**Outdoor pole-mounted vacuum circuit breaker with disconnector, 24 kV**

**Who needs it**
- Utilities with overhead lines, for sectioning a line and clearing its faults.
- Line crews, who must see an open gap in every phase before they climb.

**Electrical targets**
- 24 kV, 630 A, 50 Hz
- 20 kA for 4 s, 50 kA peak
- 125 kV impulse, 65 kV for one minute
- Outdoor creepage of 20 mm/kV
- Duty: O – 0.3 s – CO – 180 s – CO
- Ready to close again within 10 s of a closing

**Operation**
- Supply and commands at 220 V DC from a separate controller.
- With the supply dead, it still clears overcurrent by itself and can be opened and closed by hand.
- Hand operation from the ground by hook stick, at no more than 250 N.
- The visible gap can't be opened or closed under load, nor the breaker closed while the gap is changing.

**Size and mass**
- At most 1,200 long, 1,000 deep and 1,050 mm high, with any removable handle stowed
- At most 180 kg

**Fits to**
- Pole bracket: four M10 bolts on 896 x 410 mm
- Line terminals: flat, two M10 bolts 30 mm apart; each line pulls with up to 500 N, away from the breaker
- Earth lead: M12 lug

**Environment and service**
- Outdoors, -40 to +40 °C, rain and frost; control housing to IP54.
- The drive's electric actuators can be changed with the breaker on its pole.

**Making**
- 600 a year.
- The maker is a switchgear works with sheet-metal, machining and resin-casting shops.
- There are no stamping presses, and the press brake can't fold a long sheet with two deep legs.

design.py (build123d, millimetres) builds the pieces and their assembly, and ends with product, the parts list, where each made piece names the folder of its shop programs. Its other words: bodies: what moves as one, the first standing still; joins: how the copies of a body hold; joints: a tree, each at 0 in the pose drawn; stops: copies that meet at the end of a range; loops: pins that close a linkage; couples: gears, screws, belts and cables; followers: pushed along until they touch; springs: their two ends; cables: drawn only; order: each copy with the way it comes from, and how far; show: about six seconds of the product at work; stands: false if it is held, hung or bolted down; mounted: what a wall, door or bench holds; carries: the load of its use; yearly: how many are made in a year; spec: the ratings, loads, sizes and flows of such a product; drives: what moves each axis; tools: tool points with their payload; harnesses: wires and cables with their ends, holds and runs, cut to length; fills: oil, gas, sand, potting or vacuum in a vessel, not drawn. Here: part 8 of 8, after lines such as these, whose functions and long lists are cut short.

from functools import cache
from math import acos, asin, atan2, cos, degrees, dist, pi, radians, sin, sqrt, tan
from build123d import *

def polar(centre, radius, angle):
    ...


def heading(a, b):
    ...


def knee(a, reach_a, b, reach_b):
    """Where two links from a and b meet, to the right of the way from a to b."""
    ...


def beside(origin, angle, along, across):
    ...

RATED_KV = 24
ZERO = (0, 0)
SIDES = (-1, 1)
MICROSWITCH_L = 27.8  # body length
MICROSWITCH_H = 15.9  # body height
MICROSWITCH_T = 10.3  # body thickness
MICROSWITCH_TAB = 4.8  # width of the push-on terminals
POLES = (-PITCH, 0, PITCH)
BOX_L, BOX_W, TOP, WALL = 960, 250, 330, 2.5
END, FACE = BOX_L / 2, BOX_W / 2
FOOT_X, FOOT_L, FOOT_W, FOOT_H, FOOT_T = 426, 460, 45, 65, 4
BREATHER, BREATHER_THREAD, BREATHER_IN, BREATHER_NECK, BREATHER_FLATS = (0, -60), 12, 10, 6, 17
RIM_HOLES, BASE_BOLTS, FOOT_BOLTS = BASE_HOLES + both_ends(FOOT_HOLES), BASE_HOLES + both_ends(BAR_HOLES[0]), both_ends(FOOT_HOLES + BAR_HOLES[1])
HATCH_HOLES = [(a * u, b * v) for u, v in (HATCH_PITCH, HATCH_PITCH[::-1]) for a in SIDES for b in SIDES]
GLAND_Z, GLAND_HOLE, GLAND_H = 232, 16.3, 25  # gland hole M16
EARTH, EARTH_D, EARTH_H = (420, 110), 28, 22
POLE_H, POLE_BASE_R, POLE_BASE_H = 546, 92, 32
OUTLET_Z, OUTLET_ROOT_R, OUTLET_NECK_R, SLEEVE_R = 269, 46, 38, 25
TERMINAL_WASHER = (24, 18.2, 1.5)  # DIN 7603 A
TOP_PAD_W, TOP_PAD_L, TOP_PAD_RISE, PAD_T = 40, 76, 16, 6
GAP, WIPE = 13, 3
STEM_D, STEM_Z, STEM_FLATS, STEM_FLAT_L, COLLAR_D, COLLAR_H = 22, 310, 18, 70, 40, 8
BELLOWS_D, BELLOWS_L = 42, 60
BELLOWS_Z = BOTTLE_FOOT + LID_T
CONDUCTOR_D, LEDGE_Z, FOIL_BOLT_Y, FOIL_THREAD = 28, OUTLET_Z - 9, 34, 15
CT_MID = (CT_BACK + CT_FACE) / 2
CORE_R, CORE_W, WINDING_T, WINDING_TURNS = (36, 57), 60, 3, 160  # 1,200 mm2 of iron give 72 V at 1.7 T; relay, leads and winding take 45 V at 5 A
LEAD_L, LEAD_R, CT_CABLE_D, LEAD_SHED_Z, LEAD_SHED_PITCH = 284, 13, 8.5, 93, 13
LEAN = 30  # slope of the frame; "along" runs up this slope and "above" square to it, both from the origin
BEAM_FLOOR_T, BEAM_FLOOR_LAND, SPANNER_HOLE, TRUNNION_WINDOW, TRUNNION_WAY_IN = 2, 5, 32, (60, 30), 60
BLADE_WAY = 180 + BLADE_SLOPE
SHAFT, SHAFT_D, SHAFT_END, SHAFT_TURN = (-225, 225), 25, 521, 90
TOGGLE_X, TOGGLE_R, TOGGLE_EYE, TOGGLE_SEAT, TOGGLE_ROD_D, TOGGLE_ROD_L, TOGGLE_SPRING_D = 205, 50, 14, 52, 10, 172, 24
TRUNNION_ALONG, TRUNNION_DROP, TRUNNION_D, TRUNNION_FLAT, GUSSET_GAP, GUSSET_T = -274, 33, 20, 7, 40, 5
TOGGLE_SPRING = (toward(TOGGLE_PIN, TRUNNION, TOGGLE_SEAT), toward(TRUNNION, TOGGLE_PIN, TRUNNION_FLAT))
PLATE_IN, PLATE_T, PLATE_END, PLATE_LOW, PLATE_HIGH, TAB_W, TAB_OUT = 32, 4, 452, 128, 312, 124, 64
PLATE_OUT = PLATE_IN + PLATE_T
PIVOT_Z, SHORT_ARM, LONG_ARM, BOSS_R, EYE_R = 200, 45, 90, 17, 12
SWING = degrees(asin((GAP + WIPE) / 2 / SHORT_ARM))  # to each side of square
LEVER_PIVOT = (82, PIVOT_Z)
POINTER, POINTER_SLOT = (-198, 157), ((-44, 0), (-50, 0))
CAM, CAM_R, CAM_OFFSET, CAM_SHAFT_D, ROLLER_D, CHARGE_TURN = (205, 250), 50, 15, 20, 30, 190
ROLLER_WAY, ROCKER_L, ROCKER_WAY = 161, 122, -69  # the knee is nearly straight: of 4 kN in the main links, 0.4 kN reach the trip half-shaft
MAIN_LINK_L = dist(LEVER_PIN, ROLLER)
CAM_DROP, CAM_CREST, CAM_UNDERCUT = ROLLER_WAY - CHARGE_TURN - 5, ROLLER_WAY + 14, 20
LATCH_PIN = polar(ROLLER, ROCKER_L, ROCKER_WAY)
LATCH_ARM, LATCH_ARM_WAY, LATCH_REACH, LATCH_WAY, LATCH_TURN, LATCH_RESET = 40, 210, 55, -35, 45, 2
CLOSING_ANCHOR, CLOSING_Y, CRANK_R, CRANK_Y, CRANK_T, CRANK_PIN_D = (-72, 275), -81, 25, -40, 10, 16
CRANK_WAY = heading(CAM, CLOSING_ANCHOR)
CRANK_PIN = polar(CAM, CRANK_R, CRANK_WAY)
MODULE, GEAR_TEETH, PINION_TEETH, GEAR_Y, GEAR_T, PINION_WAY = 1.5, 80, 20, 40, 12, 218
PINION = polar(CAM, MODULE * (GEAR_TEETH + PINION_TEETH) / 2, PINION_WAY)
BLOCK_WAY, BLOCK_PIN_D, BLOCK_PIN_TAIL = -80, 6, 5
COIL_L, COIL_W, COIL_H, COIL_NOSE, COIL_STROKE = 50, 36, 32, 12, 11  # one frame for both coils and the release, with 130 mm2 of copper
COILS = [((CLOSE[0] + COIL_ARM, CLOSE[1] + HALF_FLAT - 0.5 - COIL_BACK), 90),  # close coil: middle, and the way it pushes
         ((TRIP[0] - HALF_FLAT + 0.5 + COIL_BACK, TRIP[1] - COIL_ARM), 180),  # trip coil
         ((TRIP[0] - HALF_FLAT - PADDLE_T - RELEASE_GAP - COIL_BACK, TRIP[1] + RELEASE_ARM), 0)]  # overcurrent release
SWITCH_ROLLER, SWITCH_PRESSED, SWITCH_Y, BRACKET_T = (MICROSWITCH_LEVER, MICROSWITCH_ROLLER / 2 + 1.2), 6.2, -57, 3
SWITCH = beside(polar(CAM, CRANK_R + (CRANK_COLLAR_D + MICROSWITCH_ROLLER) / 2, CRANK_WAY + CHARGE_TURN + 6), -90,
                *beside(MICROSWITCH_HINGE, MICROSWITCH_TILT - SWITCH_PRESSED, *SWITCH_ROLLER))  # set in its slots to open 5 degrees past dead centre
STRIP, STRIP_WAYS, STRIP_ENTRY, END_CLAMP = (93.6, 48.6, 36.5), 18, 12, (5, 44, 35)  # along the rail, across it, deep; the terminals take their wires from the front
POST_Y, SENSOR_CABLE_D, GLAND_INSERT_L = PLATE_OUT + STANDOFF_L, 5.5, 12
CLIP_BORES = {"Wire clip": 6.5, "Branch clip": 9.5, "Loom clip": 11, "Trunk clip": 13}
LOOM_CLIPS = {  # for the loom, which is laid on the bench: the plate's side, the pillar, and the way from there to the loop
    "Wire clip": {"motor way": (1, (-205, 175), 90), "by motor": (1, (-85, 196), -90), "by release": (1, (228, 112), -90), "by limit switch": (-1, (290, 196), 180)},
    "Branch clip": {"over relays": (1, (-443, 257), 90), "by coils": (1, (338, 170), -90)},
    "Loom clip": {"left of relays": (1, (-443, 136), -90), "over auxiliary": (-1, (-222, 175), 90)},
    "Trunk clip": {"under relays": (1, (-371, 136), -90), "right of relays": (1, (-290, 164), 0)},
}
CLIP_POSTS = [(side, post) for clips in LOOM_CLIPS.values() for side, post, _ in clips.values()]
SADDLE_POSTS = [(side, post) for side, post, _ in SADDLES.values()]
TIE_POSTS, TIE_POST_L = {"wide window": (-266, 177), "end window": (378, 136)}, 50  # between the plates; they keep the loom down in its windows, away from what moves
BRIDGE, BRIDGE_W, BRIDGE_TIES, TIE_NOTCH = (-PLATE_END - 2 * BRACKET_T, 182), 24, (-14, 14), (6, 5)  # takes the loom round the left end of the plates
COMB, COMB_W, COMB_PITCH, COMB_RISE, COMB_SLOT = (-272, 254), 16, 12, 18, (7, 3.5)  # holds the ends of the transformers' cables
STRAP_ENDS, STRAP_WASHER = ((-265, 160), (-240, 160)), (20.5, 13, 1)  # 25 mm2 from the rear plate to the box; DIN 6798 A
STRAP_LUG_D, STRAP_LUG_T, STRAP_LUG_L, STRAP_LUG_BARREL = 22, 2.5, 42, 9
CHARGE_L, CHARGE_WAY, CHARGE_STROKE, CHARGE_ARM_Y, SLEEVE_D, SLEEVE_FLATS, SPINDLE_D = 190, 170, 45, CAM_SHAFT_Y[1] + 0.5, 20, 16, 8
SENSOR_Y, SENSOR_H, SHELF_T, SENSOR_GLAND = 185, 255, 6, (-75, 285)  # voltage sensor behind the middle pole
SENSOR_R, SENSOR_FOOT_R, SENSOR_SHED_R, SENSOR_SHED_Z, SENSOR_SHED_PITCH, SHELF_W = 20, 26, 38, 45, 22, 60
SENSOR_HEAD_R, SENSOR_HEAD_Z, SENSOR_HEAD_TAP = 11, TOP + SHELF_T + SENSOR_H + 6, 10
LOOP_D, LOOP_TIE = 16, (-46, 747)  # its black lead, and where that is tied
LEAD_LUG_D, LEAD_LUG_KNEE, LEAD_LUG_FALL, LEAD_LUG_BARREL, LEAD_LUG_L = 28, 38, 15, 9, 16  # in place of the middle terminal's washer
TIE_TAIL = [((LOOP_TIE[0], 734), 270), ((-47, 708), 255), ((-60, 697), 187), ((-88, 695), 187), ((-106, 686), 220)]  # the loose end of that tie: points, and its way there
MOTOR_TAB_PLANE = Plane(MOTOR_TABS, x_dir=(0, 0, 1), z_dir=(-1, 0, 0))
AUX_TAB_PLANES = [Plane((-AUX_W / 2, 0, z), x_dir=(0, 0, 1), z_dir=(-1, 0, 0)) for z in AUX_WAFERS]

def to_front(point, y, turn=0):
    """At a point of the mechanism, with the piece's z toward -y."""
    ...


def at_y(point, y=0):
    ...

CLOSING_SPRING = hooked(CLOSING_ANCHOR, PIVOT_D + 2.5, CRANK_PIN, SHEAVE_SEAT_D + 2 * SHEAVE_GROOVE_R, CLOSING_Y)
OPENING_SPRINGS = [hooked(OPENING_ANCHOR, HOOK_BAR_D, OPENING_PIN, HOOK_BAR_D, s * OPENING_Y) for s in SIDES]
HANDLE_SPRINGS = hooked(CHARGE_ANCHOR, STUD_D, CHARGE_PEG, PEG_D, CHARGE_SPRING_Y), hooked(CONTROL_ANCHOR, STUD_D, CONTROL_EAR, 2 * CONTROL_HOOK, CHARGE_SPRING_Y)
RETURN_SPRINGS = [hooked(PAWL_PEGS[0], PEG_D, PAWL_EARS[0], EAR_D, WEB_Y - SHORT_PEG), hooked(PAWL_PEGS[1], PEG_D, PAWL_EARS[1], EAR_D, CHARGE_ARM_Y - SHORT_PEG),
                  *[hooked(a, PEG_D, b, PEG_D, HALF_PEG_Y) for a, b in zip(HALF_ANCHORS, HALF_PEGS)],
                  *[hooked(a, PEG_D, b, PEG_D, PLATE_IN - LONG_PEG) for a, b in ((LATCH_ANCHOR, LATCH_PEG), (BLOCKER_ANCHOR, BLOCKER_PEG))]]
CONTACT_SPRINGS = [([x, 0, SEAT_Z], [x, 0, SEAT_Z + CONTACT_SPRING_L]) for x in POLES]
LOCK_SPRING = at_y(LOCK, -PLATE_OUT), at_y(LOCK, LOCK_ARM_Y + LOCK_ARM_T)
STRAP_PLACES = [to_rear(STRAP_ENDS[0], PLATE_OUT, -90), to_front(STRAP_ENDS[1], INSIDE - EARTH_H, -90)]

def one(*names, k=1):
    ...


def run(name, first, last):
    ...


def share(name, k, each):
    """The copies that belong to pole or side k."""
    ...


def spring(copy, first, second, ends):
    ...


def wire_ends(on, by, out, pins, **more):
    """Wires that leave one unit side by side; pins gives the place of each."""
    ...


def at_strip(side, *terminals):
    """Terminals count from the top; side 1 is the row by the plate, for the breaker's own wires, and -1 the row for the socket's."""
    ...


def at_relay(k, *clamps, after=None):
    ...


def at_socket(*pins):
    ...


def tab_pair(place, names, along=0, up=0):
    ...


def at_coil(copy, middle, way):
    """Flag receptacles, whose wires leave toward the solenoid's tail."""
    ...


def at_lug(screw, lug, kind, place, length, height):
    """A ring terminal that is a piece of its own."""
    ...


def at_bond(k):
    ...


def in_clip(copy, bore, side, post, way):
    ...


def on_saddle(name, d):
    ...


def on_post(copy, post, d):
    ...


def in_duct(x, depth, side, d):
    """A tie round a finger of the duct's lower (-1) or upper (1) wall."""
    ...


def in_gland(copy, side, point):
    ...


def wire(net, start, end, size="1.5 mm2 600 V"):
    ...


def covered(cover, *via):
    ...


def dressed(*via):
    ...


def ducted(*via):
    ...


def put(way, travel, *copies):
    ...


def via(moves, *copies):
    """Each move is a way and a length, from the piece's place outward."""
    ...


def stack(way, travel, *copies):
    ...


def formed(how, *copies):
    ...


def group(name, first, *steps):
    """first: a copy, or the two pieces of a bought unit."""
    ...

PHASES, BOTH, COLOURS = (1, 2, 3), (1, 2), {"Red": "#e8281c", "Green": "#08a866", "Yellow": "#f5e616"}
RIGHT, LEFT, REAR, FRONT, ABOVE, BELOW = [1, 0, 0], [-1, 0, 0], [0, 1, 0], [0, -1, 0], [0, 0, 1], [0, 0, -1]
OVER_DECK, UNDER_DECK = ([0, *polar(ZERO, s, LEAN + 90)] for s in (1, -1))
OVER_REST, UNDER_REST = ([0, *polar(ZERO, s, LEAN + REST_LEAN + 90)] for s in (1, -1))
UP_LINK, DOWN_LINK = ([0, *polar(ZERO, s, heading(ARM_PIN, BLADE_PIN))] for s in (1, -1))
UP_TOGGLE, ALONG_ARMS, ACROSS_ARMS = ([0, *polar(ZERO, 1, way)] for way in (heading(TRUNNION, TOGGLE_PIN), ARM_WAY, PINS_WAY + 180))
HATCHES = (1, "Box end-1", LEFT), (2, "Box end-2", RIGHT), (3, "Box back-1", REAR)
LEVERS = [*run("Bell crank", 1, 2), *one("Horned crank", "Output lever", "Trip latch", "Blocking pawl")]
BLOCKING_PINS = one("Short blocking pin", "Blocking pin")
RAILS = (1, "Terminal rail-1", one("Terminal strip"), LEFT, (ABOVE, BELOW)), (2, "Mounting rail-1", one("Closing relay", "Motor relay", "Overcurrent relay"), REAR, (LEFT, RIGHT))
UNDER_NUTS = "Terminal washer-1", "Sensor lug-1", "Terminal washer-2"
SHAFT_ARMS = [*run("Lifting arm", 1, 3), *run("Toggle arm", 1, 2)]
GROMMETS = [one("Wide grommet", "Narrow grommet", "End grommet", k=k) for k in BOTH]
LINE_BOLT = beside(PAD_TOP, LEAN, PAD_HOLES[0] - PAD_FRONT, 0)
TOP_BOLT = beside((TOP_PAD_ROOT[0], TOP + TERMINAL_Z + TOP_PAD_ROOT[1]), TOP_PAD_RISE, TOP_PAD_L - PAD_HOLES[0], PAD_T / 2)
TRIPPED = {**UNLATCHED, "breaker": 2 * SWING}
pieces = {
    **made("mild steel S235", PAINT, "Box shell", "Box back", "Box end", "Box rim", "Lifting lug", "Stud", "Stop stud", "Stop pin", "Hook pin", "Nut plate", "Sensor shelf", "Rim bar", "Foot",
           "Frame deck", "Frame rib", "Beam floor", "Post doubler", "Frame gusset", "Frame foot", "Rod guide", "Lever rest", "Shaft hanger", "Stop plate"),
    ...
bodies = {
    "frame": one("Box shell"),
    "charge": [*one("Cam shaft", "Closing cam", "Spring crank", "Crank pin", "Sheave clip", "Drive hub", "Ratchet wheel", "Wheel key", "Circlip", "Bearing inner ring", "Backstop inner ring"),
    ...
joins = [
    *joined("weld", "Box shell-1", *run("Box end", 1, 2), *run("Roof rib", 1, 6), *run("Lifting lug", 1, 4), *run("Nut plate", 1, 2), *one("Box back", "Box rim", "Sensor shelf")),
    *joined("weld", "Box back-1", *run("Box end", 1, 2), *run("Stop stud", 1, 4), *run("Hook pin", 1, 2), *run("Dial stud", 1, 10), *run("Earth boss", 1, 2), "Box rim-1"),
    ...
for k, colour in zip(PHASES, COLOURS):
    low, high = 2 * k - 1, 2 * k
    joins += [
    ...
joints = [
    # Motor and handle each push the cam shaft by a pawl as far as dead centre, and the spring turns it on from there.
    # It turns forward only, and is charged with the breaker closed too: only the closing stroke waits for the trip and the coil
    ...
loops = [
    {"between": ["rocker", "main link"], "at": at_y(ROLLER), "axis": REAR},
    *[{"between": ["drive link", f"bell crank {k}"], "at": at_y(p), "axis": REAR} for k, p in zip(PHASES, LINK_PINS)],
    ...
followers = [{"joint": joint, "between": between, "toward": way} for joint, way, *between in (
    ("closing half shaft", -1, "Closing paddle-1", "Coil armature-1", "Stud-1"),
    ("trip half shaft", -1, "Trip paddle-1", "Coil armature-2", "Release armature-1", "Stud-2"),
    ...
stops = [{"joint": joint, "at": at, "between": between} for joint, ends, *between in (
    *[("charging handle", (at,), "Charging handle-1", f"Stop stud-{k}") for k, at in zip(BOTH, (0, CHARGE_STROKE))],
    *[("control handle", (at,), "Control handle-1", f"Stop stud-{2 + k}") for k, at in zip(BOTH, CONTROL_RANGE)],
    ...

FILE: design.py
springs = [
    spring("Closing spring-1", "frame", "charge", (CLOSING_SPRING[0], at_y(CRANK_PIN, CLOSING_Y))),
    *[spring(f"Opening spring-{k}", "frame", "drive link", ends) for k, ends in zip(BOTH, OPENING_SPRINGS)],
    *[spring(f"Return spring-{k}", *pair, RETURN_SPRINGS[k - 1]) for k, pair in enumerate(
        [("charging gear", "motor pawl"), ("charging handle", "driving pawl"), ("frame", "closing half shaft"), ("frame", "trip half shaft"), ("frame", "latch"), ("frame", "blocking pawl")], 1)],
    *[spring(f"Handle spring-{k}", "frame", handle, ends) for k, handle, ends in zip(BOTH, ("charging handle", "control handle"), HANDLE_SPRINGS)],
    spring("Interlock spring-1", "frame", "interlock", LOCK_SPRING),
    *[spring(f"Toggle spring-{k}", f"toggle rod {k}", f"trunnion {k}", [[s * TOGGLE_X, *p] for p in TOGGLE_SPRING]) for k, s in zip(BOTH, SIDES)],
    *[spring(f"Contact spring-{k}", f"plunger {k}", f"contact {k}", ends) for k, ends in zip(PHASES, CONTACT_SPRINGS)],
    *[spring(f"Bellows-{k}", "frame", f"contact {k}", [[x, 0, TOP + BELLOWS_Z], [x, 0, TOP + BELLOWS_Z + BELLOWS_L]]) for k, x in zip(PHASES, POLES)],
    *[spring(f"Foil link-{k}", "frame", f"contact {k}", [[x, -FOIL_BOLT_Y, TOP + LEDGE_Z], [x, 0, TOP + STEM_Z]]) for k, x in zip(PHASES, POLES)],
]

# X1 control socket, XT terminal strip, K1 closing relay, K2 motor relay, K3 overcurrent relay, S1 limit switch, S2 auxiliary switch, M motor, Y1 close coil, Y2 trip coil, Y3 release.
# Supply: 220 V DC, fused at 4 A in the controller, which stands apart; the thinnest wire behind that fuse has 1.5 mm2.
# Each clamp takes one wire: terminals 1 and 2 (earth), 4 to 8 (0 V), 11 to 13 (+220 V), and 17 and 18 (trip) are bridged.
# Motor relay, 14 mA: +220 V, S1 (opens when the spring is charged), coil of K2, 0 V.
# Charging motor, 70 W, 0.5 A: +220 V, NO contact of K2, M, 0 V.
# Close coil, 2 A pulse: CLOSE, K1, NC contact of K2 (made when charged), wafer 2 of S2 (made while the breaker is open), Y1, 0 V.
# The closing relay passes one pulse of 0.2 s for each order, however long that stands: the breaker cannot pump, nor the coil burn against the interlock.
# Trip coil, 2 A pulse: TRIP, wafer 3 of S2 (made while the breaker is closed), Y2, 0 V.
# Signals: wafer 4 of S2 between STATE_IN and STATE_OUT; the other NC contact of K2 between CHARGED_IN and CHARGED_OUT. Wafer 1 is spare.
# Current transformers, 800/5 A, knee 72 V: one two-core cable each to the overcurrent relay, which closes them in star inside the box, plug or no plug.
# That relay rectifies their current into its trip capacitor, 15 mF at 36 V (9.7 J), and shunts it once that is full. From empty, one phase at 5 A fills it in 0.12 s.
# Capacitor, rectifier (2 V), winding and leads (0.4 ohms) then ask a mean of 40 V, as a sine of 45 V does: the core runs at 1.05 T.
# Overcurrent release, 490 turns, 2.4 ohms, 15 mH: set to 5 A (800 A in the line) and 0.2 s, the relay empties the capacitor through it: 11.5 A, 70 N, with no supply.
# Back-up trip, 2 A pulse: +220 V, the trip contact of K3, terminal 18, and on as TRIP.
# Voltage sensor: 24 kV lead from the middle top terminal; its signal runs screened to the strip and twisted to the socket, apart from the 220 V wires.
# Earth: pin 8 of the socket, the sensor's return and screen, and the star each go to a screw of their own in the zinc-plated side plates, and a strap of 25 mm2 joins these to the box.
RAILS_IN = "Rail screw-4"  # what ends on the terminals and relays is connected through the hatches once both rails are in
RELAY_CLAMPS = (  # lower and upper row, from the left
    ("Closing relay-1", ("18", "free"), ("A1", "A2")),
    ("Motor relay-1", ("21", "22", "14", "A1"), ("31", "32", "13", "A2")),
    ("Overcurrent relay-1", ("free", "13", "14", "T1", "T2", "N"), ("3S1", "3S2", "2S1", "2S2", "1S1", "1S2")),
)
NETS = {  # colour, amps
    "+220V": ("red", 2.5), "0V": ("blue", 2.5), "RUN": ("grey", 0.02), "MOTOR": ("black", 0.5), "PE": ("green-yellow",),
    **dict.fromkeys(("CLOSE", "CLOSE_PULSE", "CLOSE_READY", "CLOSE_COIL"), ("orange", 2)), **dict.fromkeys(("TRIP", "TRIP_COIL"), ("violet", 2)),
    **dict.fromkeys(("STATE_IN", "STATE_OUT", "CHARGED_IN", "CHARGED_OUT"), ("white", 0.1)), **dict.fromkeys(("RELEASE", "RELEASE_BACK"), ("brown",)),
    "SENSOR": ("white", 0.001), "SENSOR_RETURN": ("brown", 0.001),
}
TRUNK_D, WINDOW_LOOM_D, DUCT_LOOM_D, PIGTAIL_D, PAIR_D, LOOM_DEPTH, CABLE_DEPTH = 15, 14, 11, 11, 3, 10.5, 18
TAB_Y = SWITCH_Y - MICROSWITCH_T / 2
AUX_PINS = {pin: at for k in (2, 3, 4) for pin, at in tab_pair(to_front(POINTER, -PLATE_OUT) * AUX_TAB_PLANES[k - 1].location, (f"{k}a", f"{k}b")).items()}

# Made on a board and clipped to the mechanism on the bench: from the strip round the left end to the relays, back through the wide window, along the duct, and through the end window to the coils.
control_loom = {
    "name": "Control loom", "after": "Clip screw-1",
    "ends": {
        "XT": at_strip(1, *range(4, STRIP_WAYS + 1)),
        "K1 top": at_relay(1, "A1", "A2"), "K2 top": at_relay(2, "31", "32", "13", "A2"), "K2": at_relay(2, "22", "14", "A1"),
        "K3 contact": at_relay(3, "13", "14"), "K3 output": at_relay(3, "T1", "T2"),
        "S1 common": {"on": "Limit switch-1", "by": "flag 4.8", "at": at_y(beside(SWITCH, 90, -9, -MICROSWITCH_H / 2 - 5), TAB_Y - MICROSWITCH_TAB / 2), "out": FRONT},
        "S1 break": {"on": "Limit switch-1", "by": "spade 4.8", "at": at_y(beside(SWITCH, 90, MICROSWITCH_L / 2 + 1, 4.5), TAB_Y), "out": ABOVE, "row": REAR},
        "S2": wire_ends("Auxiliary switch-1", "spade 6.3", LEFT, AUX_PINS, row=FRONT),
        "M": wire_ends("Motor case-1", "spade 6.3", LEFT, tab_pair(to_front(PINION, PLATE_OUT) * MOTOR_TAB_PLANE.location, "12"), row=FRONT),
        **{f"Y{k}": at_coil(copy, *coil) for k, (copy, coil) in enumerate(zip(("Coil-1", "Coil-2", "Overcurrent release-1"), COILS), 1)},
    },
    "holds": {
        **{hold: in_clip(f"{name}-{k}", CLIP_BORES[name], *place) for name, clips in LOOM_CLIPS.items() for k, (hold, place) in enumerate(clips.items(), 1)},
        **{f"bridge {k}": {"tie": "Loom bridge-1", "at": [BRIDGE[0] - TRUNK_D / 2, y, BRIDGE[1]], "along": REAR, "after": RAILS_IN} for k, y in zip(BOTH, BRIDGE_TIES)},
        **{f"duct {k}": in_duct(x, LOOM_DEPTH, -1, DUCT_LOOM_D) for k, x in enumerate((-90, 90, 250, 330), 1)},
        **{hold: on_post(f"Tie post-{k}", post, d) for k, (hold, post), d in zip(BOTH, TIE_POSTS.items(), (WINDOW_LOOM_D, DUCT_LOOM_D))},
        "output branch": {"at": [-310, 74, 124], "along": RIGHT},
        "auxiliary branch": {"at": [-252, -62, 196], "along": [1, -1, -0.3]},
    },
    "runs": [
        ["XT", 63, [-457, -44, 186], "bridge 1", 28, "bridge 2"],
        ["bridge 2", 129, [-467, 52, 200], [-468, 68, 245], "over relays"],
        ["over relays", 34, "K1 top"],
        ["over relays", 62, [-410, 72, 268], "K2 top"],
        ["bridge 2", 108, [-467, 48, 172], [-469, 67, 143], "left of relays", 73, "under relays", 62, "output branch", 57, "right of relays"],
        ["K2", 41, [-388, 73, 131], "under relays"],
        ["K3 contact", 40, [-355, 73, 131], "under relays"],
        ["K3 output", 39, [-325, 73, 131], "output branch"],
        covered("spiral", "right of relays", 100, [-273, 62, 190], [-267, 34, 195], "wide window", 69, [-264, -34, 195], "auxiliary branch"),
        ["auxiliary branch", 36, "over auxiliary"],
        ["S2", 58, [-248, -70, 168], "auxiliary branch"],
        covered("spiral", "over auxiliary", 140, [-180, -75, 186], [-130, -77, 163], "duct 1"),
        ducted("duct 1", 180, "duct 2", 160, "duct 3", 80, "duct 4"),
        ["duct 3", 60, [277, -74, 169], [280, -74, 182], "by limit switch"],
        ["by limit switch", 52, [277, -79, 224], "S1 common"],
        ["by limit switch", 125, [283, -75, 235], [280, -74, 272], [267, -68, 285], "S1 break"],
        covered("spiral", "duct 4", 111, [360, -68, 158], [378, -34, 153], "end window", 105, [378, 34, 153], [364, 66, 157], "by coils"),
        ["by coils", 97, [323, 70, 175], [327, 60, 212], "Y1"],
        ["by coils", 53, "Y2"],
        covered("sleeve", "by coils", 135, [305, 74, 140], [272, 73, 109], "by release"),
        ["by release", 77, [203, 62, 122], "Y3"],
        covered("sleeve", "right of relays", 92, [-262, 77, 187], "motor way", 120, "by motor"),
        ["by motor", 85, [-45, 70, 168], "M"],
    ],
    "wires": [wire(*link) for link in (
        ("0V", "XT.4", "K1 top.A2"), ("0V", "XT.5", "K2 top.A2"), ("0V", "XT.6", "M.2"), ("0V", "XT.7", "Y1.2"), ("0V", "XT.8", "Y2.2"),
        ("CHARGED_IN", "XT.9", "K2 top.31"), ("CHARGED_OUT", "XT.10", "K2 top.32"),
        ("+220V", "XT.11", "K2 top.13"), ("+220V", "XT.12", "S1 common.1"), ("+220V", "XT.13", "K3 contact.13"),
        ("STATE_IN", "XT.14", "S2.4a"), ("STATE_OUT", "XT.15", "S2.4b"),
        ("CLOSE", "XT.16", "K1 top.A1"), ("CLOSE_READY", "K2.22", "S2.2a"), ("CLOSE_COIL", "S2.2b", "Y1.1"),
        ("TRIP", "XT.17", "S2.3a"), ("TRIP", "XT.18", "K3 contact.14"), ("TRIP_COIL", "S2.3b", "Y2.1"),
        ("RUN", "S1 break.1", "K2.A1"), ("MOTOR", "K2.14", "M.1"),
        ("RELEASE", "K3 output.T1", "Y3.1"), ("RELEASE_BACK", "K3 output.T2", "Y3.2"),
    )],
}

relay_link = {
    "name": "Relay link", "after": RAILS_IN,
    "ends": {"K1": at_relay(1, "18"), "K2": at_relay(2, "21")},
    "runs": [["K1", 35, [-417.5, 71, 138], "K2"]],
    "wires": [wire("CLOSE_PULSE", "K1.18", "K2.21")],
}

# Soldered to the socket on the bench; its ferrules pass the wall and the lock nut.
PIGTAIL = {"+220V": (4, 12), "0V": (2, 6), "CLOSE": (5, 16), "TRIP": (6, 17), "CHARGED_IN": (11, 9), "CHARGED_OUT": (12, 10), "STATE_IN": (13, 14), "STATE_OUT": (14, 15)}  # pin, terminal
socket_pigtail = {
    "name": "Socket pigtail", "after": "Bonding screw-1",
    "ends": {"X1": at_socket(1, 8, 10, *[pin for pin, _ in PIGTAIL.values()]), "XT": at_strip(-1, *sorted(n for _, n in PIGTAIL.values())), "XT signal": at_strip(-1, 2, 3), "PE": at_bond(1)},
    "holds": {"saddle": on_saddle("pigtail", PIGTAIL_D), "signal saddle": on_saddle("signal pair", PAIR_D)},
    "runs": [
        ["X1", 85, [-303, -84, 148], "saddle", 140, [-385, -98, 190], [-428, -103, 192], [-444, -90, 192], "XT"],
        covered("twisted", "X1", 105, [-296, -88, 162], [-315, -78, 186], "signal saddle", 135, [-385, -93, 216], [-428, -98, 232], [-442, -88, 234], "XT signal"),
        ["X1", 105, [-285, -75, 150], [-275, -52, 172], "PE"],
    ],
    "wires": [*[wire(net, f"X1.{pin}", f"XT.{n}") for net, (pin, n) in PIGTAIL.items()], wire("PE", "X1.8", "PE.1"),
              wire("SENSOR", "X1.1", "XT signal.3", "0.5 mm2"), wire("SENSOR_RETURN", "X1.10", "XT signal.2", "0.5 mm2")],
}

COMB_Y, WINDING_END_Z, CAST_IN = POST_Y + BRACKET_T + CT_CABLE_D / 2, TOP + OUTLET_Z - CORE_R[1] - WINDING_T, 220


def transformer_cable(k, tails, *runs, **holds):
    """Soldered to the winding and cast into the shedded lead, so that no plug can open the transformer's circuit."""
    x, z, clamps = POLES[k - 1], COMB[1] + COMB_RISE + (k - 1) * COMB_PITCH, (f"{k}S1", f"{k}S2")
    cores = [(f"CT{clamp}", str(pin), clamp, colour) for pin, clamp, colour in zip(BOTH, clamps, ("brown", "blue"))]
    return {
        "name": f"Transformer cable {k}", "after": f"Outlet nut-{k}",
        "ends": {"T": {"on": f"Transformer winding-{k}", "by": "solder", "at": [x, -CT_MID, WINDING_END_Z], "out": BELOW, "after": f"Transformer winding-{k}"},
                 "jacket": {"by": "strip", "at": [COMB[0] - COMB_W, COMB_Y, z], "along": LEFT},
                 "K3": at_relay(3, *clamps, after=f"Outlet nut-{k}")},
        "holds": {**{f"resin {n}": {"by": f"Transformer body-{k}", "at": [x, -CT_MID, WINDING_END_Z - n * CAST_IN / 2], "along": BELOW} for n in BOTH},
                  "gland": in_gland(f"Gland-{k}", -1, (x, GLAND_Z)), "saddle": on_saddle(f"phase {k}", CT_CABLE_D),
                  "comb": {"tie": "Cable comb-1", "at": [COMB[0], COMB_Y, z], "along": LEFT}, **holds},
        "runs": [["T", CAST_IN / 2 - 1, "resin 1", CAST_IN / 2, "resin 2", 115, [x, -183, 262], "gland"], *runs, ["comb", COMB_W, "jacket"], ["jacket", tails, "K3"]],
        "cables": [{"kind": "2x2.5 silicone cable", "d": CT_CABLE_D, "from": "T", "to": "jacket", "cores": [[net, pin, pin, colour, 5] for net, pin, _, colour in cores]}],
        "wires": [[net, f"jacket.{pin}", f"K3.{clamp}", f"2.5 mm2 silicone {colour}", 5] for net, pin, clamp, colour in cores],
    }


transformer_cables = [
    transformer_cable(1, 44, ["gland", 130, [-368, -90, 232], "saddle", 280, [-250, -74, 229], [-220, -36, 227], [-220, 36, 227], [-236, 70, 255], "comb"]),
    transformer_cable(2, 74, ["gland", 144, [-12, -91, 227], [-45, -80, 221], "saddle", 330, [-156, -74, 227], [-188, -36, 227], [-188, 36, 227], [-206, 71, 255], [-238, 73, 280], "comb"]),
    transformer_cable(3, 106, ["gland", 135, [378, -91, 224], [366, -83, 196], "entry"], ducted("entry", 300, "exit"),
                      ["exit", 129, [-20, -83, 186], "saddle", 340, [-128, -73, 203], [-156, -36, 206], [-156, 36, 212], [-173, 71, 243], [-215, 73, 289], "comb"],
                      entry=in_duct(330, CABLE_DEPTH, 1, CT_CABLE_D), exit=in_duct(30, CABLE_DEPTH, 1, CT_CABLE_D)),
]

SENSOR_TIE = on_saddle("sensor end", SENSOR_CABLE_D)
sensor_cable = {
    "name": "Sensor cable", "after": RAILS_IN,
    "ends": {"B": {"on": "Voltage sensor-1", "by": "lead", "at": [-SENSOR_FOOT_R, SENSOR_Y, TOP + SHELF_T + 13], "out": LEFT},
             "jacket": {"by": "strip", "at": [-PLATE_END - 7, *SENSOR_TIE["at"][1:]], "along": LEFT}, "XT": at_strip(1, 1, 2, 3)},
    "holds": {"gland": in_gland("Gland insert-1", 1, SENSOR_GLAND), "entry": on_saddle("sensor entry", SENSOR_CABLE_D), "way": on_saddle("sensor way", SENSOR_CABLE_D), "end": SENSOR_TIE},
    "runs": [["B", 130, [-66, 186, 338], [-75, 178, 297], "gland", 125, [-88, 88, 289], "entry", 282, [-180, 73, 297], [-212, 36, 288], [-214, -36, 288], [-245, -73, 274], "way", 147, [-385, -83, 281], "end", 16, "jacket"],
             ["jacket", 80, [-469, -68, 257], [-455, -56, 239], "XT"]],
    "cables": [{"kind": "2x0.5 screened cable", "d": SENSOR_CABLE_D, "from": "B", "to": "jacket", "cores": [["SENSOR", "1", "1", "white", 0.001], ["SENSOR_RETURN", "2", "2", "brown", 0.001], ["PE", "3", "3", "screen"]]}],
    "wires": [wire("SENSOR", "jacket.1", "XT.3", "0.5 mm2"), wire("SENSOR_RETURN", "jacket.2", "XT.2", "0.5 mm2"), wire("PE", "jacket.3", "XT.1", "0.5 mm2")],
}

LEAD_START = beside((LEAD_LUG_KNEE, TOP + POLE_H + TERMINAL_WASHER[2] / 2), -LEAD_LUG_FALL, LEAD_LUG_L, LEAD_LUG_BARREL / 2)
sensor_lead = {
    "name": "Sensor lead", "after": "Stay bolt-1",
    "ends": {"line": {"on": "Fixed stem-2", "drawn": "Sensor lug-1", "by": "ring M18", "at": [0, *LEAD_START], "out": [0, *polar(ZERO, 1, -LEAD_LUG_FALL)], "fitted_in_place": True},
             "B": {"on": "Voltage sensor-1", "by": "lead", "at": [-SENSOR_HEAD_R, SENSOR_Y, TOP + SHELF_T + SENSOR_H - 4], "out": LEFT}},
    "holds": {"stay": {"tie": "Lead stay-1", "at": at_y(LOOP_TIE, SENSOR_Y), "along": LEFT}},
    "runs": [["line", 244, [10, 115, 848], [22, 160, 800], [0, 182, 760], "stay", 291, *[at_y(point, SENSOR_Y) for point in ((-92, 744), (-126, 710), (-127, 657), (-82, 609))], "B"]],
    "cables": [{"kind": "1x25 silicone high-voltage cable 24 kV", "d": LOOP_D, "from": "line", "to": "B", "cores": [["LINE_2", "1", "1", "black", 0.001]]}],
}

earthing = [
    {"name": "Earth strap", "after": "Strap bolt-2",
     "ends": {name: at_lug(f"Strap bolt-{k}", f"Strap lug-{k}", "ring M12", place, STRAP_LUG_L, STRAP_WASHER[2] + (STRAP_LUG_BARREL + STRAP_LUG_T) / 2) for k, name, place in zip(BOTH, ("plate", "box"), STRAP_PLACES)},
     "runs": [["plate", 97, [-252, 68, 86], "box"]], "wires": [wire("PE", "plate.1", "box.1", "25 mm2 flex")]},
    {"name": "Sensor earth", "after": "Bonding screw-2", "ends": {"PE": at_bond(2), "XT": at_strip(-1, 1)},
     "runs": [dressed("PE", 186, [-345, -50, 250], [-365, -102, 248], [-446, -102, 243], [-446, -78, 242], "XT")], "wires": [wire("PE", "PE.1", "XT.1")]},
    {"name": "Star earth", "after": "Bonding screw-3", "ends": {"PE": at_bond(3), "K3": at_relay(3, "N")},
     "runs": [["PE", 51, [-318, 50, 137], [-314, 65, 138], "K3"]], "wires": [wire("PE", "PE.1", "K3.N", "2.5 mm2 600 V")]},
]

harnesses = [control_loom, relay_link, socket_pigtail, *transformer_cables, sensor_cable, sensor_lead, *earthing]
cables = [{"d": 5, "finish": "black nylon", "through": [["frame", at_y(point, SENSOR_Y), at_y(polar(ZERO, 1, way))] for point, way in TIE_TAIL]}]


def pole_steps(k):
    """Interrupter, cast pole and what hangs in it; current transformer; post and push link."""
    low, high = 2 * k - 1, 2 * k
    return [
        group(f"moving electrode {k}", f"Moving stem-{k}", *stack(ABOVE, 30, *one("Contact cup", "Contact support", "Contact", k=low)), *stack(BELOW, 130, f"Stem shield-{low}", f"Bellows-{k}", f"Seal cup-{low}")),
        group(f"fixed electrode {k}", f"Fixed stem-{k}", *stack(BELOW, 100, f"Seal cup-{high}", f"Getter-{k}", *one("Stem shield", "Contact cup", "Contact support", "Contact", k=high))),
        group(f"shield {k}", f"Shield flange-{k}", put(ABOVE, 50, f"Arc shield-{k}")),
        group(f"interrupter {k}", f"Envelope-{low}", *stack(ABOVE, 100, f"@shield {k}", f"Envelope-{high}"),
              put(BELOW, 120, f"@moving electrode {k}"), put(ABOVE, 120, f"@fixed electrode {k}"),
              put(BELOW, 70, f"Stem guide-{k}"), formed("poured", f"Interrupter cushion-{k}")),
        group(f"foil link {k}", f"Foil link-{k}", *stack(RIGHT, 60, *one("Stem clamp", "Clamp washer", k=k))),
        group(f"pull rod {k}", f"Rod stud-{k}", put(BELOW, 40, f"Rod insert-{k}"), put(RIGHT, 60, f"Pull rod-{k}")),
        group(f"spring stem {k}", f"Spring stem-{k}", *stack(ABOVE, 140, *one("Setting sleeve", "Contact spring", "Spring seat", k=k))),
        group(f"pole {k}", f"@interrupter {k}", put(FRONT, 60, f"Side conductor-{k}"), put(BELOW, 40, *share("Pole insert", k, 4)), formed("poured", f"Pole body-{k}"),
              *stack(BELOW, 360, f"@foil link {k}", f"Foil washer-{k}", f"Foil screw-{k}", f"@pull rod {k}", f"@spring stem {k}", *one("Setting nut", "Plunger", "Pole seal", k=k)),
              *stack(ABOVE, 50, UNDER_NUTS[k - 1], *one("Terminal nut", "Top terminal", k=k)), *stack(LEFT, 120, *one("Pinch washer", "Terminal bolt", k=k))),
        group(f"transformer {k}", f"Transformer core-{k}", formed("wound", f"Transformer winding-{k}"), formed("poured", f"Transformer body-{k}"),
              put(REAR, 20, f"Transformer seal-{k}"), put(FRONT, 20, f"Transformer seal-{k + 3}")),
        group(f"line pad {k}", f"Line pad-{k}", put(OVER_DECK, 30, f"Jaw-{k}")),
        group(f"post {k}", f"Post core-{k}", put(UNDER_DECK, 50, f"Post foot-{k}"), put(OVER_DECK, 50, f"Post head-{k}"), formed("poured", f"Post sheath-{k}"),
              put(UNDER_DECK, 15, f"Post dowel-{low}"), put(OVER_DECK, 15, f"Post dowel-{high}"), *stack(OVER_DECK, 90, f"@line pad {k}", f"Pad screw-{k}")),
        group(f"push link {k}", f"Push core-{k}", put(DOWN_LINK, 50, f"Push eye-{low}"), put(UP_LINK, 50, f"Push eye-{high}"), formed("poured", f"Push sheath-{k}")),
    ]


def blade_steps(k, colour):
    springs = share("Blade spring", k, 4)
    return [
        put(OVER_DECK, 60, f"@post {k}"), put(UNDER_DECK, 90, f"Post bolt-{k}"), put(UP_LINK, 80, f"@push link {k}"),
        put(LEFT, 30, f"Link pin-{9 + k}"), put(BELOW, 25, f"Stainless clip-{k}"),
        put(LEFT, 40, f"Blade spacer-{k}"), put(LEFT, 40, f"Blade-{2 * k - 1}"), put(RIGHT, 40, f"Blade-{2 * k}"),
        put(LEFT, 40, *springs[::2]), put(LEFT, 60, *share("Blade bolt", k, 2)), put(RIGHT, 40, *springs[1::2]), put(RIGHT, 40, *share("Blade nut", k, 2)),
        put(LEFT, 40, f"Link pin-{12 + k}"), put(BELOW, 20, f"Stainless clip-{3 + k}"), put([0, *polar(ZERO, 1, BLADE_WAY - 90)], 60, f"{colour} tip cover-1"),
    ]


def holder_steps(side, way):
    """The pillars of one side plate, the clips and saddles on them, and their screws."""
    of = lambda name, places: [f"{name}-{k}" for k, (s, *_) in enumerate(places, 1) if s == side]
    return [put(way, 30, *of("Clip post", CLIP_POSTS), *of("Saddle post", SADDLE_POSTS)),
            put(way, 30, *[copy for name, clips in LOOM_CLIPS.items() for copy in of(name, clips.values())], *of("Tie saddle", SADDLE_POSTS)),
            put(way, 30, *of("Clip screw", CLIP_POSTS), *of("Saddle screw", SADDLE_POSTS))]


OUT_BELOW = (BELOW, 300)
BOLT_DETOURS = {5: (22, 3, 48), 7: (22, 3, -48), 8: (22, -3, -48), 9: (60, 3, 3), 10: (22, 3, 66), 11: (22, 3, -34)}  # these pole bolts are fed round spring, motor, coil, loom and interlock

order = [
    # weldments
    {"put": ["Box shell-1"]}, put(BELOW, 30, *run("Roof rib", 1, 6)), put(REAR, 30, "Box back-1"), put(LEFT, 30, "Box end-1"), put(RIGHT, 30, "Box end-2"), put(REAR, 30, *run("Nut plate", 1, 2)),
    put(FRONT, 30, *run("Hook pin", 1, 2), "Earth boss-2"), put(BELOW, 30, "Box rim-1"), put(ABOVE, 30, *run("Lifting lug", 1, 4), "Sensor shelf-1"),
    put(REAR, 70, *run("Stop stud", 1, 4), *run("Dial stud", 1, 10), "Earth boss-1"),
    put(BELOW, 20, *run("Rim nut", 1, len(RIM_HOLES))), *[put(way, 20, *share("Hatch nut", k, len(HATCH_HOLES))) for k, _, way in HATCHES],
    group("stop arm", "Stop arm-1", put(RIGHT, 20, "Stop stud-5")),
    group("base", "Base plate-1", put(BELOW, 20, "Breather-1"), put(ABOVE, 20, "Breather nut-1")),
    *[group(f"foot {k}", f"Foot plate-{k}", put(BELOW, 30, f"Foot-{k}")) for k in BOTH],
    *[group(f"rim bar {k}", f"Rim bar-{k}", put(BELOW, 20, *share("Bar nut", k, 4))) for k in BOTH],
    *[group(f"toggle {k}", f"Toggle rod-{k}", put([-v for v in UP_TOGGLE], 140, f"Toggle spring-{k}")) for k in BOTH],
    group("rib", "Frame rib-1", put([0, *polar(ZERO, -1, LEAN)], 20, *run("Frame gusset", 1, 4))),
    group("frame", "Frame deck-1", put(UNDER_DECK, 200, "@rib"), put(UNDER_DECK, 70, *run("Post doubler", 1, 3), "Lever rest-1"), put(UNDER_DECK, 70, "Beam floor-1"),
          put(BELOW, 200, "Rod guide-1"), put(REAR, 30, *run("Frame foot", 1, 2), "Shaft hanger-1"), put(LEFT, 30, "Stop pin-1"), put(FRONT, 20, "Rod bush-1"),
          *[via([(way, GUSSET_GAP / 2), (UNDER_DECK, 70)], f"Trunnion bush-{k}") for k, way in enumerate(2 * (RIGHT, LEFT), 1)],
          *[via([(way, TRUNNION_WAY_IN), (UNDER_DECK, 70)], f"Trunnion-{k}") for k, way in zip(BOTH, (LEFT, RIGHT))],
          put(UP_TOGGLE, 140, "@toggle 1", "@toggle 2"), put(RIGHT, 40, "Shaft bearing-1"), put(LEFT, 40, *run("Shaft bearing", 2, 3)), put(LEFT, 30, *run("Bearing bolt", 1, 2)), put(RIGHT, 30, *run("Bearing bolt", 3, 6)),
          put(REAR, 200, *SHAFT_ARMS), via([(LEFT, 6), (BELOW, 200)], "@stop arm"), put(BELOW, 200, "Interlock cam-1"), put(RIGHT, 2 * SHAFT_END, "Cross shaft-1"),
          put(ACROSS_ARMS, 100, *run("Arm pin", 1, 5), "Cam pin-1"), put(ALONG_ARMS, 50, "Stop arm pin-1"), put(LEFT, 40, *run("Link pin", 16, 17)), put(BELOW, 30, *run("Stainless clip", 7, 8))),
    *[step for k in PHASES for step in pole_steps(k)],

    # the mechanism is built up on its rear plate
    *[group(f"lever {k}", lever, put(FRONT, 20, f"Lever bush-{k}"), *[put(REAR, 20, f"Short peg-{peg}") for host, peg in ((5, 5), (6, 9)) if host == k]) for k, lever in enumerate(LEVERS, 1)],
    *[group(f"guide {k}", f"Plunger guide-{k}", put(ABOVE, 30, f"Guide bush-{k}")) for k in PHASES],
    group("cam shaft", "Cam shaft-1", put(REAR, 80, "Cam sleeve-2")),
    group("knee", "Knee pin-1", put(FRONT, 30, "Knee roller-1"), put(FRONT, 30, "Main link-1"), put(REAR, 30, "Main link-2")),
    group("linkage", "Drive bar-2", put(FRONT, 80, *[f"@lever {k}" for k in (1, 2, 3, 4)], *one("Interlock finger", "Pointer fork", "Opening pin", "Striker")), put(FRONT, 80, "Drive bar-1"),
          put(ABOVE, 60, "@knee"), put(REAR, 80, *run("Link pin", 4, 9), *run("Striker pin", 1, 2), *run("Finger bolt", 1, 2)), put(BELOW, 25, *run("Pin clip", 4, 9)),
          put(REAR, 30, "Rocker-2"), put(LEFT, 20, "Rocker clip-2"), put(REAR, 50, "Latch pin-1"), *stack(FRONT, 50, "Rocker spacer-2", "@lever 5", "Rocker spacer-1")),
    group("closing half shaft", "Closing half shaft-1", put(ABOVE, 20, "Short peg-1"), put(at_y(polar(ZERO, 1, BLOCK_WAY)), 20, *BLOCKING_PINS)),
    group("trip half shaft", "Trip half shaft-1", put(BELOW, 20, "Short peg-2")),
    group("sheave", "Spring sheave-1", put(FRONT, 20, "Sheave bush-1")),
    group("crank", "Spring crank-1", put(FRONT, 20, "Crank pin-1")),
    group("interlock arm", "Interlock arm-1", put(FRONT, 70, "Interlock hub-1")),

    group("gear", "Charging gear-1", put(FRONT, 20, "Motor pawl-1", "Short peg-7"), put(FRONT, 20, *one("Pawl stud", "Return spring"))),
    group("motor", one("Motor case", "Motor shaft"), put(FRONT, 50, "Pinion-1"), put(at_y(polar(ZERO, -1, PINION_WAY)), 30, "Pinion pin-1")),
    group("damper", one("Damper", "Damper rod"), *stack(LEFT, 60, *one("Damper nut", "Damper block"))),
    *[group(f"housing {k}", f"Bearing housing-{k}", put(way, 20, *share("Housing pin", k, 2))) for k, way in zip(BOTH, (FRONT, REAR))],
    group("front plate", "Front plate-1", formed("threaded", *GROMMETS[0]), put(REAR, 30, "@housing 1", "Trip bush-1", *run("Short peg", 3, 4), *run("Tie post", 1, 2)), put(REAR, 30, *run("Housing screw", 1, 3)), put(REAR, 30, *one("Bearing outer ring", "Bearing inner ring"))),
    group("mechanism", "Rear plate-1", formed("threaded", *GROMMETS[1]),
          put(FRONT, 30, "@housing 2", "Trip bush-2", "Long peg-1", "Long peg-3"), put(FRONT, 30, *run("Housing screw", 4, 6)), put(FRONT, 30, *one("Backstop outer ring", "Backstop inner ring")), put(FRONT, 80, "@cam shaft"),
          put(REAR, 50, "Pinion bush-1", "Short peg-8"), put(RIGHT, 10, "Wheel key-1"), *stack(REAR, 60, "Drive hub-1", "@gear", "Ratchet wheel-1", "Circlip-1", "@motor"),
          *[put(REAR, 60, *one("Coil", "Coil armature", k=k)) for k in BOTH],
          put(REAR, 30, *run("Motor screw", 1, 3), *run("Coil screw", 1, 4)), *stack(REAR, 30, *one("Strap washer", "Strap lug", "Strap bolt")), put(FRONT, 30, "Strap nut-1"),
          put(FRONT, 90, *run("Spacer bar", 1, 6), *run("Pivot bar", 1, 8), *[f"@guide {k}" for k in PHASES], *one("Opening anchor", "Closing anchor", "Finger rest"), "@damper"), put(REAR, 30, *run("Rear plate bolt", 1, 10)),
          put(FRONT, 90, *run("Pivot sleeve", 7, 12), "Buffer-1"), put(FRONT, 160, "@linkage"), via([(REAR, 12), (RIGHT, 30), (FRONT, 130)], "Return spring-5"), put(RIGHT, 10, "Key-2"),
          put(FRONT, 90, "@lever 6"), via([(BELOW, 12), (LEFT, 40), (FRONT, 130)], "Return spring-6"),
          *stack(FRONT, 90, *one("Closing cam", "Rocker")), put(LEFT, 20, "Rocker clip-1", "Rocker clip-3"),
          put(FRONT, 180, "@closing half shaft", "@trip half shaft", "Cam sleeve-1", *run("Pivot sleeve", 1, 6)), put(FRONT, 90, "@front plate"),
          put(FRONT, 100, *run("Front plate bolt", 1, 8), *run("Guide bolt", 1, 6)), put(REAR, 20, *run("Guide nut", 1, 6)),
          put(ABOVE, 30, "Return spring-3", *run("Shaft clip", 1, 2)), put(BELOW, 45, "Return spring-4", *run("Shaft clip", 3, 4)),
          put(REAR, 70, *one("Closing paddle", "Trip paddle")), put(ABOVE, 20, *run("Paddle screw", 1, 2)), put(LEFT, 20, *run("Paddle screw", 3, 4)),
          put(REAR, 60, *one("Overcurrent release", "Release armature")), put(REAR, 30, *run("Coil screw", 5, 6)),
          put(RIGHT, 10, "Key-1"), put(FRONT, 60, "@crank"), put(FRONT, 60, "@sheave"), put(at_y(polar(ZERO, -1, CRANK_WAY)), 20, "Sheave clip-1"),
          put(FRONT, 70, *one("Closing spring", "Switch bracket")),
          put(FRONT, 60, *one("Limit switch", "Limit switch lever")), put(FRONT, 70, *one("Auxiliary switch", "Auxiliary switch rotor")), put(FRONT, 70, *run("Bracket screw", 1, 4), *run("Switch screw", 1, 2), *run("Duct post", 1, 3)),
          put(FRONT, 60, "Wiring duct-1"), put(FRONT, 60, *run("Duct screw", 1, 3)),
          *stack(FRONT, 30, *one("Earth lock washer", "Bonding lug", "Bonding screw", k=2)), put(FRONT, 60, *run("Rail bracket", 1, 2)), put(FRONT, 60, *run("Rail bracket screw", 1, 4)),
          *stack(FRONT, 70, "Interlock spring-1", "@interlock arm"),
          *stack(REAR, 30, *one("Earth lock washer", "Bonding lug", "Bonding screw", k=3)), put(REAR, 30, *run("Rail post", 1, 2), *run("Comb post", 1, 2)),
          put(REAR, 30, "Cable comb-1"), put(REAR, 30, *run("Comb screw", 1, 2)), *holder_steps(-1, FRONT), *holder_steps(1, REAR)),

    # into the box
    put(REAR, 10, *run("Boss washer", 1, 2), "Charging boss washer-1"), put(REAR, 50, *one("Shaft boss", "Seal boss", "Charging boss")), *stack(FRONT, 30, "Boss washer-3", "Seal boss-2"),
    via([(FRONT, 60), OUT_BELOW], *run("Boss nut", 1, 2), "Charging boss nut-1"), via([(REAR, 60), OUT_BELOW], "Boss nut-3"),
    group("charge spindle", "Charge spindle-1", put(REAR, 90, "Spindle seal-1")),
    group("charging arm", "Charging arm-1", put(REAR, 30, "Charging sleeve-1", "Long peg-2"), put(FRONT, 30, "Pawl-1", "Short peg-6"), put(FRONT, 40, "Driving stud-1", "Return spring-2"),
          put(REAR, 100, "Driving stud nut-1", "Sleeve seal-1"), *stack(FRONT, 110, "Pilot bush-1", "@charge spindle")),
    via([(FRONT, 100), OUT_BELOW], "@charging arm"), via([(ABOVE, 10), (FRONT, 60), OUT_BELOW], "Handle spring-1"), via([(FRONT, 13), (LEFT, 6), (BELOW, 145), (REAR, 15), OUT_BELOW], "@mechanism"),
    put(ABOVE, 160, *[f"@pole {k}" for k in PHASES]),
    put(*OUT_BELOW, *[f"Pole bolt-{k}" for k in range(1, 13) if k not in BOLT_DETOURS]),
    *[via([(BELOW, drop), (REAR, aside), (RIGHT, along), OUT_BELOW], f"Pole bolt-{k}") for k, (drop, aside, along) in BOLT_DETOURS.items()],
    put(REAR, 160, "Link pin-1"), via([(REAR, 60), (LEFT, 40), (REAR, 31), OUT_BELOW], "Link pin-2"), via([(REAR, 60), (RIGHT, 30), OUT_BELOW], "Link pin-3"), put(BELOW, 30, *run("Pin clip", 1, 3)),
    *[via([(way, 20), OUT_BELOW], f"Opening spring-{k}") for k, way in zip(BOTH, (FRONT, REAR))],
    group("control lever", "Control lever-1", put(FRONT, 20, *run("Stud", 1, 2))),
    via([(LEFT, 4), (BELOW, 40), (REAR, 8), OUT_BELOW], "@control lever"),
    *[group(shaft.lower(), f"{shaft}-1", put(way, 90, seal)) for shaft, way, seal in (
        ("Control shaft", REAR, "Shaft seal-1"), ("Pointer shaft", REAR, "Shaft seal-2"), ("Interlock rod", FRONT, "Shaft seal-3"))],
    put(REAR, 220, "@control shaft", "@pointer shaft"),
    via([(RIGHT, 40), OUT_BELOW], "Handle spring-2"),
    put(BELOW, 200, "Interlock nut-1"), put(FRONT, 160, "@interlock rod"), via([(BELOW, 30), (FRONT, 20), OUT_BELOW], "Shaft clip-5"),
    put(REAR, 50, *one("Position dial", "Rating plate"), *run("Dial post", 1, 2)), *[put(REAR, 50, *run(name, 1, 8)) for name in ("Dial washer", "Dial nut")],
    put(REAR, 50, *one("Charging handle", "Control handle", "Position pointer")), put(REAR, 50, "Handle nut-1", "Control washer-2"), *stack(REAR, 50, *one("Earth washer", "Earth spring washer", "Earth bolt")),
    put(REAR, 30, "Charge dial-1"), put(REAR, 30, *run("Dial screw", 1, 2)),
    put(REAR, 30, "Charge pointer-1", "Control bolt-2", "Gland-4"), put(REAR, 30, *run("Pointer screw", 1, 2), "Gland insert-1"), *stack(FRONT, 15, *one("Control washer", "Control bolt")),
    put(FRONT, 30, *run("Gland", 1, 3), "Control socket-1", *[f"{colour} phase disc-1" for colour in COLOURS]),
    via([(REAR, 12), (BELOW, 25), (REAR, 10), OUT_BELOW], *run("Gland nut", 1, 3)), via([(REAR, 22), OUT_BELOW], "Socket nut-1"), via([(FRONT, 22), OUT_BELOW], "Gland nut-4"),
    *[via([(FRONT, 15), OUT_BELOW], copy) for copy in one("Earth lock washer", "Bonding lug", "Bonding screw")],
    put(ABOVE, 30, "Voltage sensor-1"), put(BELOW, 30, "Sensor bolt-1"), *stack(ABOVE, 30, *one("Lead stay", "Stay spring washer", "Stay bolt")),
    *[via([(FRONT, 30), OUT_BELOW], copy) for copy in one("Strap washer", "Strap lug", "Strap bolt", k=2)],
    *[group(f"rail {k}", rail, *stack(face, 20, *units), *[put(way, 50, clamp) for way, clamp in zip(ends, share("End clamp", k, 2))]) for k, rail, units, face, ends in RAILS],
    put(LEFT, 80, "Loom bridge-1"), put(REAR, 120, *run("Bridge screw", 1, 2)),
    via([(LEFT, 2), OUT_BELOW], "@rail 1"), put(REAR, 120, "@rail 2"), *[put(face, 120, *share("Rail screw", k, 2)) for k, _, _, face, _ in RAILS],

    # transformers and disconnector
    put(FRONT, 120, "@frame"), *[via([(FRONT, 25), (way, 120), (ABOVE, 200)], *share(name, k, 2)) for k, way in zip(BOTH, (RIGHT, LEFT)) for name in ("Frame washer", "Frame bolt")],
    put(LEFT, 50, "Stop plate-1"), put(RIGHT, 50, "Lever flange-1"), put(ALONG_ARMS, 50, *run("Hub pin", 1, 2)),
    group("operating lever", "Operating lever-1", *stack(UNDER_REST, 30, "Lever stem-1", "Lever flange-2"), put(LEFT, 40, "Hub pin-3")),
    put(OVER_DECK, 150, "@operating lever"), put(UNDER_REST, 30, *run("Lever bolt", 1, 2)), via([(OVER_REST, 20), (LEFT, 45), (UNDER_REST, 70)], *run("Lever nut", 1, 2)),
    put(FRONT, 180, *[f"@transformer {k}" for k in PHASES]), *[put(FRONT, 80, *run(name, 1, 3)) for name in ("Outlet seal", "Shed cap", "Outlet washer", "Outlet nut", "Hinge lug")],
    put(LEFT, 30, *run("Pinch washer", 4, 6)), put(LEFT, 30, *run("Lug bolt", 1, 3)),
    *[step for k, colour in zip(PHASES, COLOURS) for step in blade_steps(k, colour)],

    # covers
    put(ABOVE, 50, "Red terminal cap-1", "Green terminal cap-1"),
    *[step for k, _, way in HATCHES for step in (*stack(way, 30, *one("End gasket", "End cover", k=k)), put(way, 30, *share("Cover bolt", k, len(HATCH_HOLES))))],
    put(BELOW, 30, "@rim bar 1", "@rim bar 2"), put(BELOW, 30, "Base gasket-1"), put(BELOW, 30, "@foot 1", "@foot 2"), put(BELOW, 25, *run("Foot bolt", 1, len(FOOT_BOLTS))),
    put(BELOW, 30, "@base"), put(BELOW, 25, *run("Base bolt", 1, len(BASE_BOLTS))),
    put(ABOVE, 10, *run("Fixing washer", 1, 4)), put(ABOVE, 10, *run("Fixing nut", 1, 4)), put(BELOW, 50, *run("Fixing bolt", 1, 4)),
]


def closing(opening):
    roller = knee(LATCH_PIN, ROCKER_L, polar(LEVER_PIVOT, LONG_ARM, 90 + SWING - opening), MAIN_LINK_L)
    centre = knee(CAM, CAM_OFFSET, roller, CAM_R - CAM_OFFSET + ROLLER_D / 2)
    return {"charge": (heading(CAM, centre) - CAM_CREST) % 360, "breaker": opening, "latch": 0}


show = [
    {"move": {"trip coil": COIL_STROKE}, "seconds": 0.2},
    {"move": {"latch": LATCH_TURN, "breaker": 0}, "seconds": 0.15},
    {"move": TRIPPED, "seconds": 0.3},
    {"move": {"disconnector": SHAFT_TURN}, "seconds": 1.5},
    {"move": {"charging handle": CHARGE_STROKE, "charge": CHARGE_STROKE - 2}, "seconds": 0.4},
    {"move": {"charging handle": 0, "charging gear": CHARGE_STROKE - 3}, "seconds": 0.3},
    {"move": {"charge": CHARGE_TURN, "charging gear": CHARGE_TURN - 1}, "seconds": 0.8, "steady": True},
    {"move": {**TRIPPED, "latch": 0, "charging gear": CHARGE_TURN + 20}, "seconds": 0.2},
    {"move": {"trip coil": 0}, "seconds": 0.15},
    {"move": {"disconnector": 0}, "seconds": 1.5},
    {"move": {"close coil": COIL_STROKE}, "seconds": 0.15},
    *[{"move": closing(2 * SWING * left), "seconds": 0.1, "steady": True} for left in (1, 0.85, 0.6, 0.35, 0.15, 0.04)],
    {"move": {"charge": 360, "breaker": 0, "latch": 0}, "seconds": 0.1, "steady": True},
    {"move": {"close coil": 0}, "seconds": 0.15},
]

product = {
    "name": "Outdoor pole-mounted vacuum circuit breaker with disconnector, 24 kV 630 A",
    "yearly": 600,
    "pieces": pieces,
    "bodies": bodies,
    "joins": joins,
    "joints": joints,
    "loops": loops,
    "couples": [{"follows": "motor", "drive": "charging gear", "ratio": -GEAR_TEETH / PINION_TEETH, "between": ["Pinion-1", "Charging gear-1"]}],
    "followers": followers,
    "stops": stops,
    "springs": springs,
    "drives": [
        {"joint": "charging gear", "by": ["Motor case-1", "Motor shaft-1"], "rated": 38, "peak": 46, "speed": 45, "brake": False},  # 10 N m and 30 rpm through 4:1
        {"joint": "close coil", "by": ["Coil-1", "Coil armature-1"], "rated": 80, "peak": 120, "speed": 600, "brake": False},
        {"joint": "trip coil", "by": ["Coil-2", "Coil armature-2"], "rated": 80, "peak": 120, "speed": 600, "brake": False},  # 58 N at 70% of the voltage; tripping takes 29 to 39
        {"joint": "release", "by": ["Overcurrent release-1", "Release armature-1"], "rated": 70, "peak": 100, "speed": 600, "brake": False},  # at the start and the end of its stroke; tripping takes 30 to 41
    ],
    "tools": [{"on": copy, "at": [0, *at], "payload_kg": 30} for copy, at in (("Top terminal-2", TOP_BOLT), ("Line pad-2", LINE_BOLT))],  # what a line may hang on a terminal
    "harnesses": harnesses,
    "cables": cables,
    "order": order,
    "show": show,
    "stands": False,
    "mounted": run("Foot", 1, 2),  # on the pole the four fixing bolts go up through the bracket and the feet
    "fills": [{"in": ceramic, "of": "vacuum", "litres": 0.3} for ceramic in run("Envelope", 1, 6)],
    "carries": [{"on": [f"{name}-2"], "newtons": 500, "way": way} for name, way in (("Top terminal", REAR), ("Line pad", FRONT))],  # pull of the lines
    "spec": {
        "size": [2 * SHAFT_END, None, 918],
        "grams": 135000,
        "volts": 1000 * RATED_KV, "amps": 630, "hz": 50, "ka": 20, "bil_kv": 125, "watts_lost": 180, "cooling": "AN", "ip": "IP54",
        "loads": [{"joint": "disconnector", "newton_metres": 150}],  # 500 N on the lever's eye
        "work": [{"drive": "breaker", "by": "spring", "out": "plunger 2", "travel": GAP + WIPE, "newtons": 600},  # opening, against the 200 N with which the air closes each interrupter
                 {"drive": "disconnector", "by": "arm", "out": "blade 2", "travel": 80}],
        "mates": [
            ["Line pad-2", "bar end 30", [0, *LINE_BOLT], OVER_DECK],
            ["Top terminal-3", "flat pad 40 x 6 for two M10 bolts 30 apart", [POLES[2], *TOP_BOLT], [0, *polar(ZERO, 1, TOP_PAD_RISE + 90)]],
            ["Earth boss-1", "M12", at_y(EARTH, FACE + EARTH_H), REAR],
            ["Box shell-1", "gland hole M16", at_y((0, GLAND_Z), -FACE), FRONT],
            ["Base plate-1", "gland hole M12", [*BREATHER, FOOT_H], BELOW],
        ],
    },
}
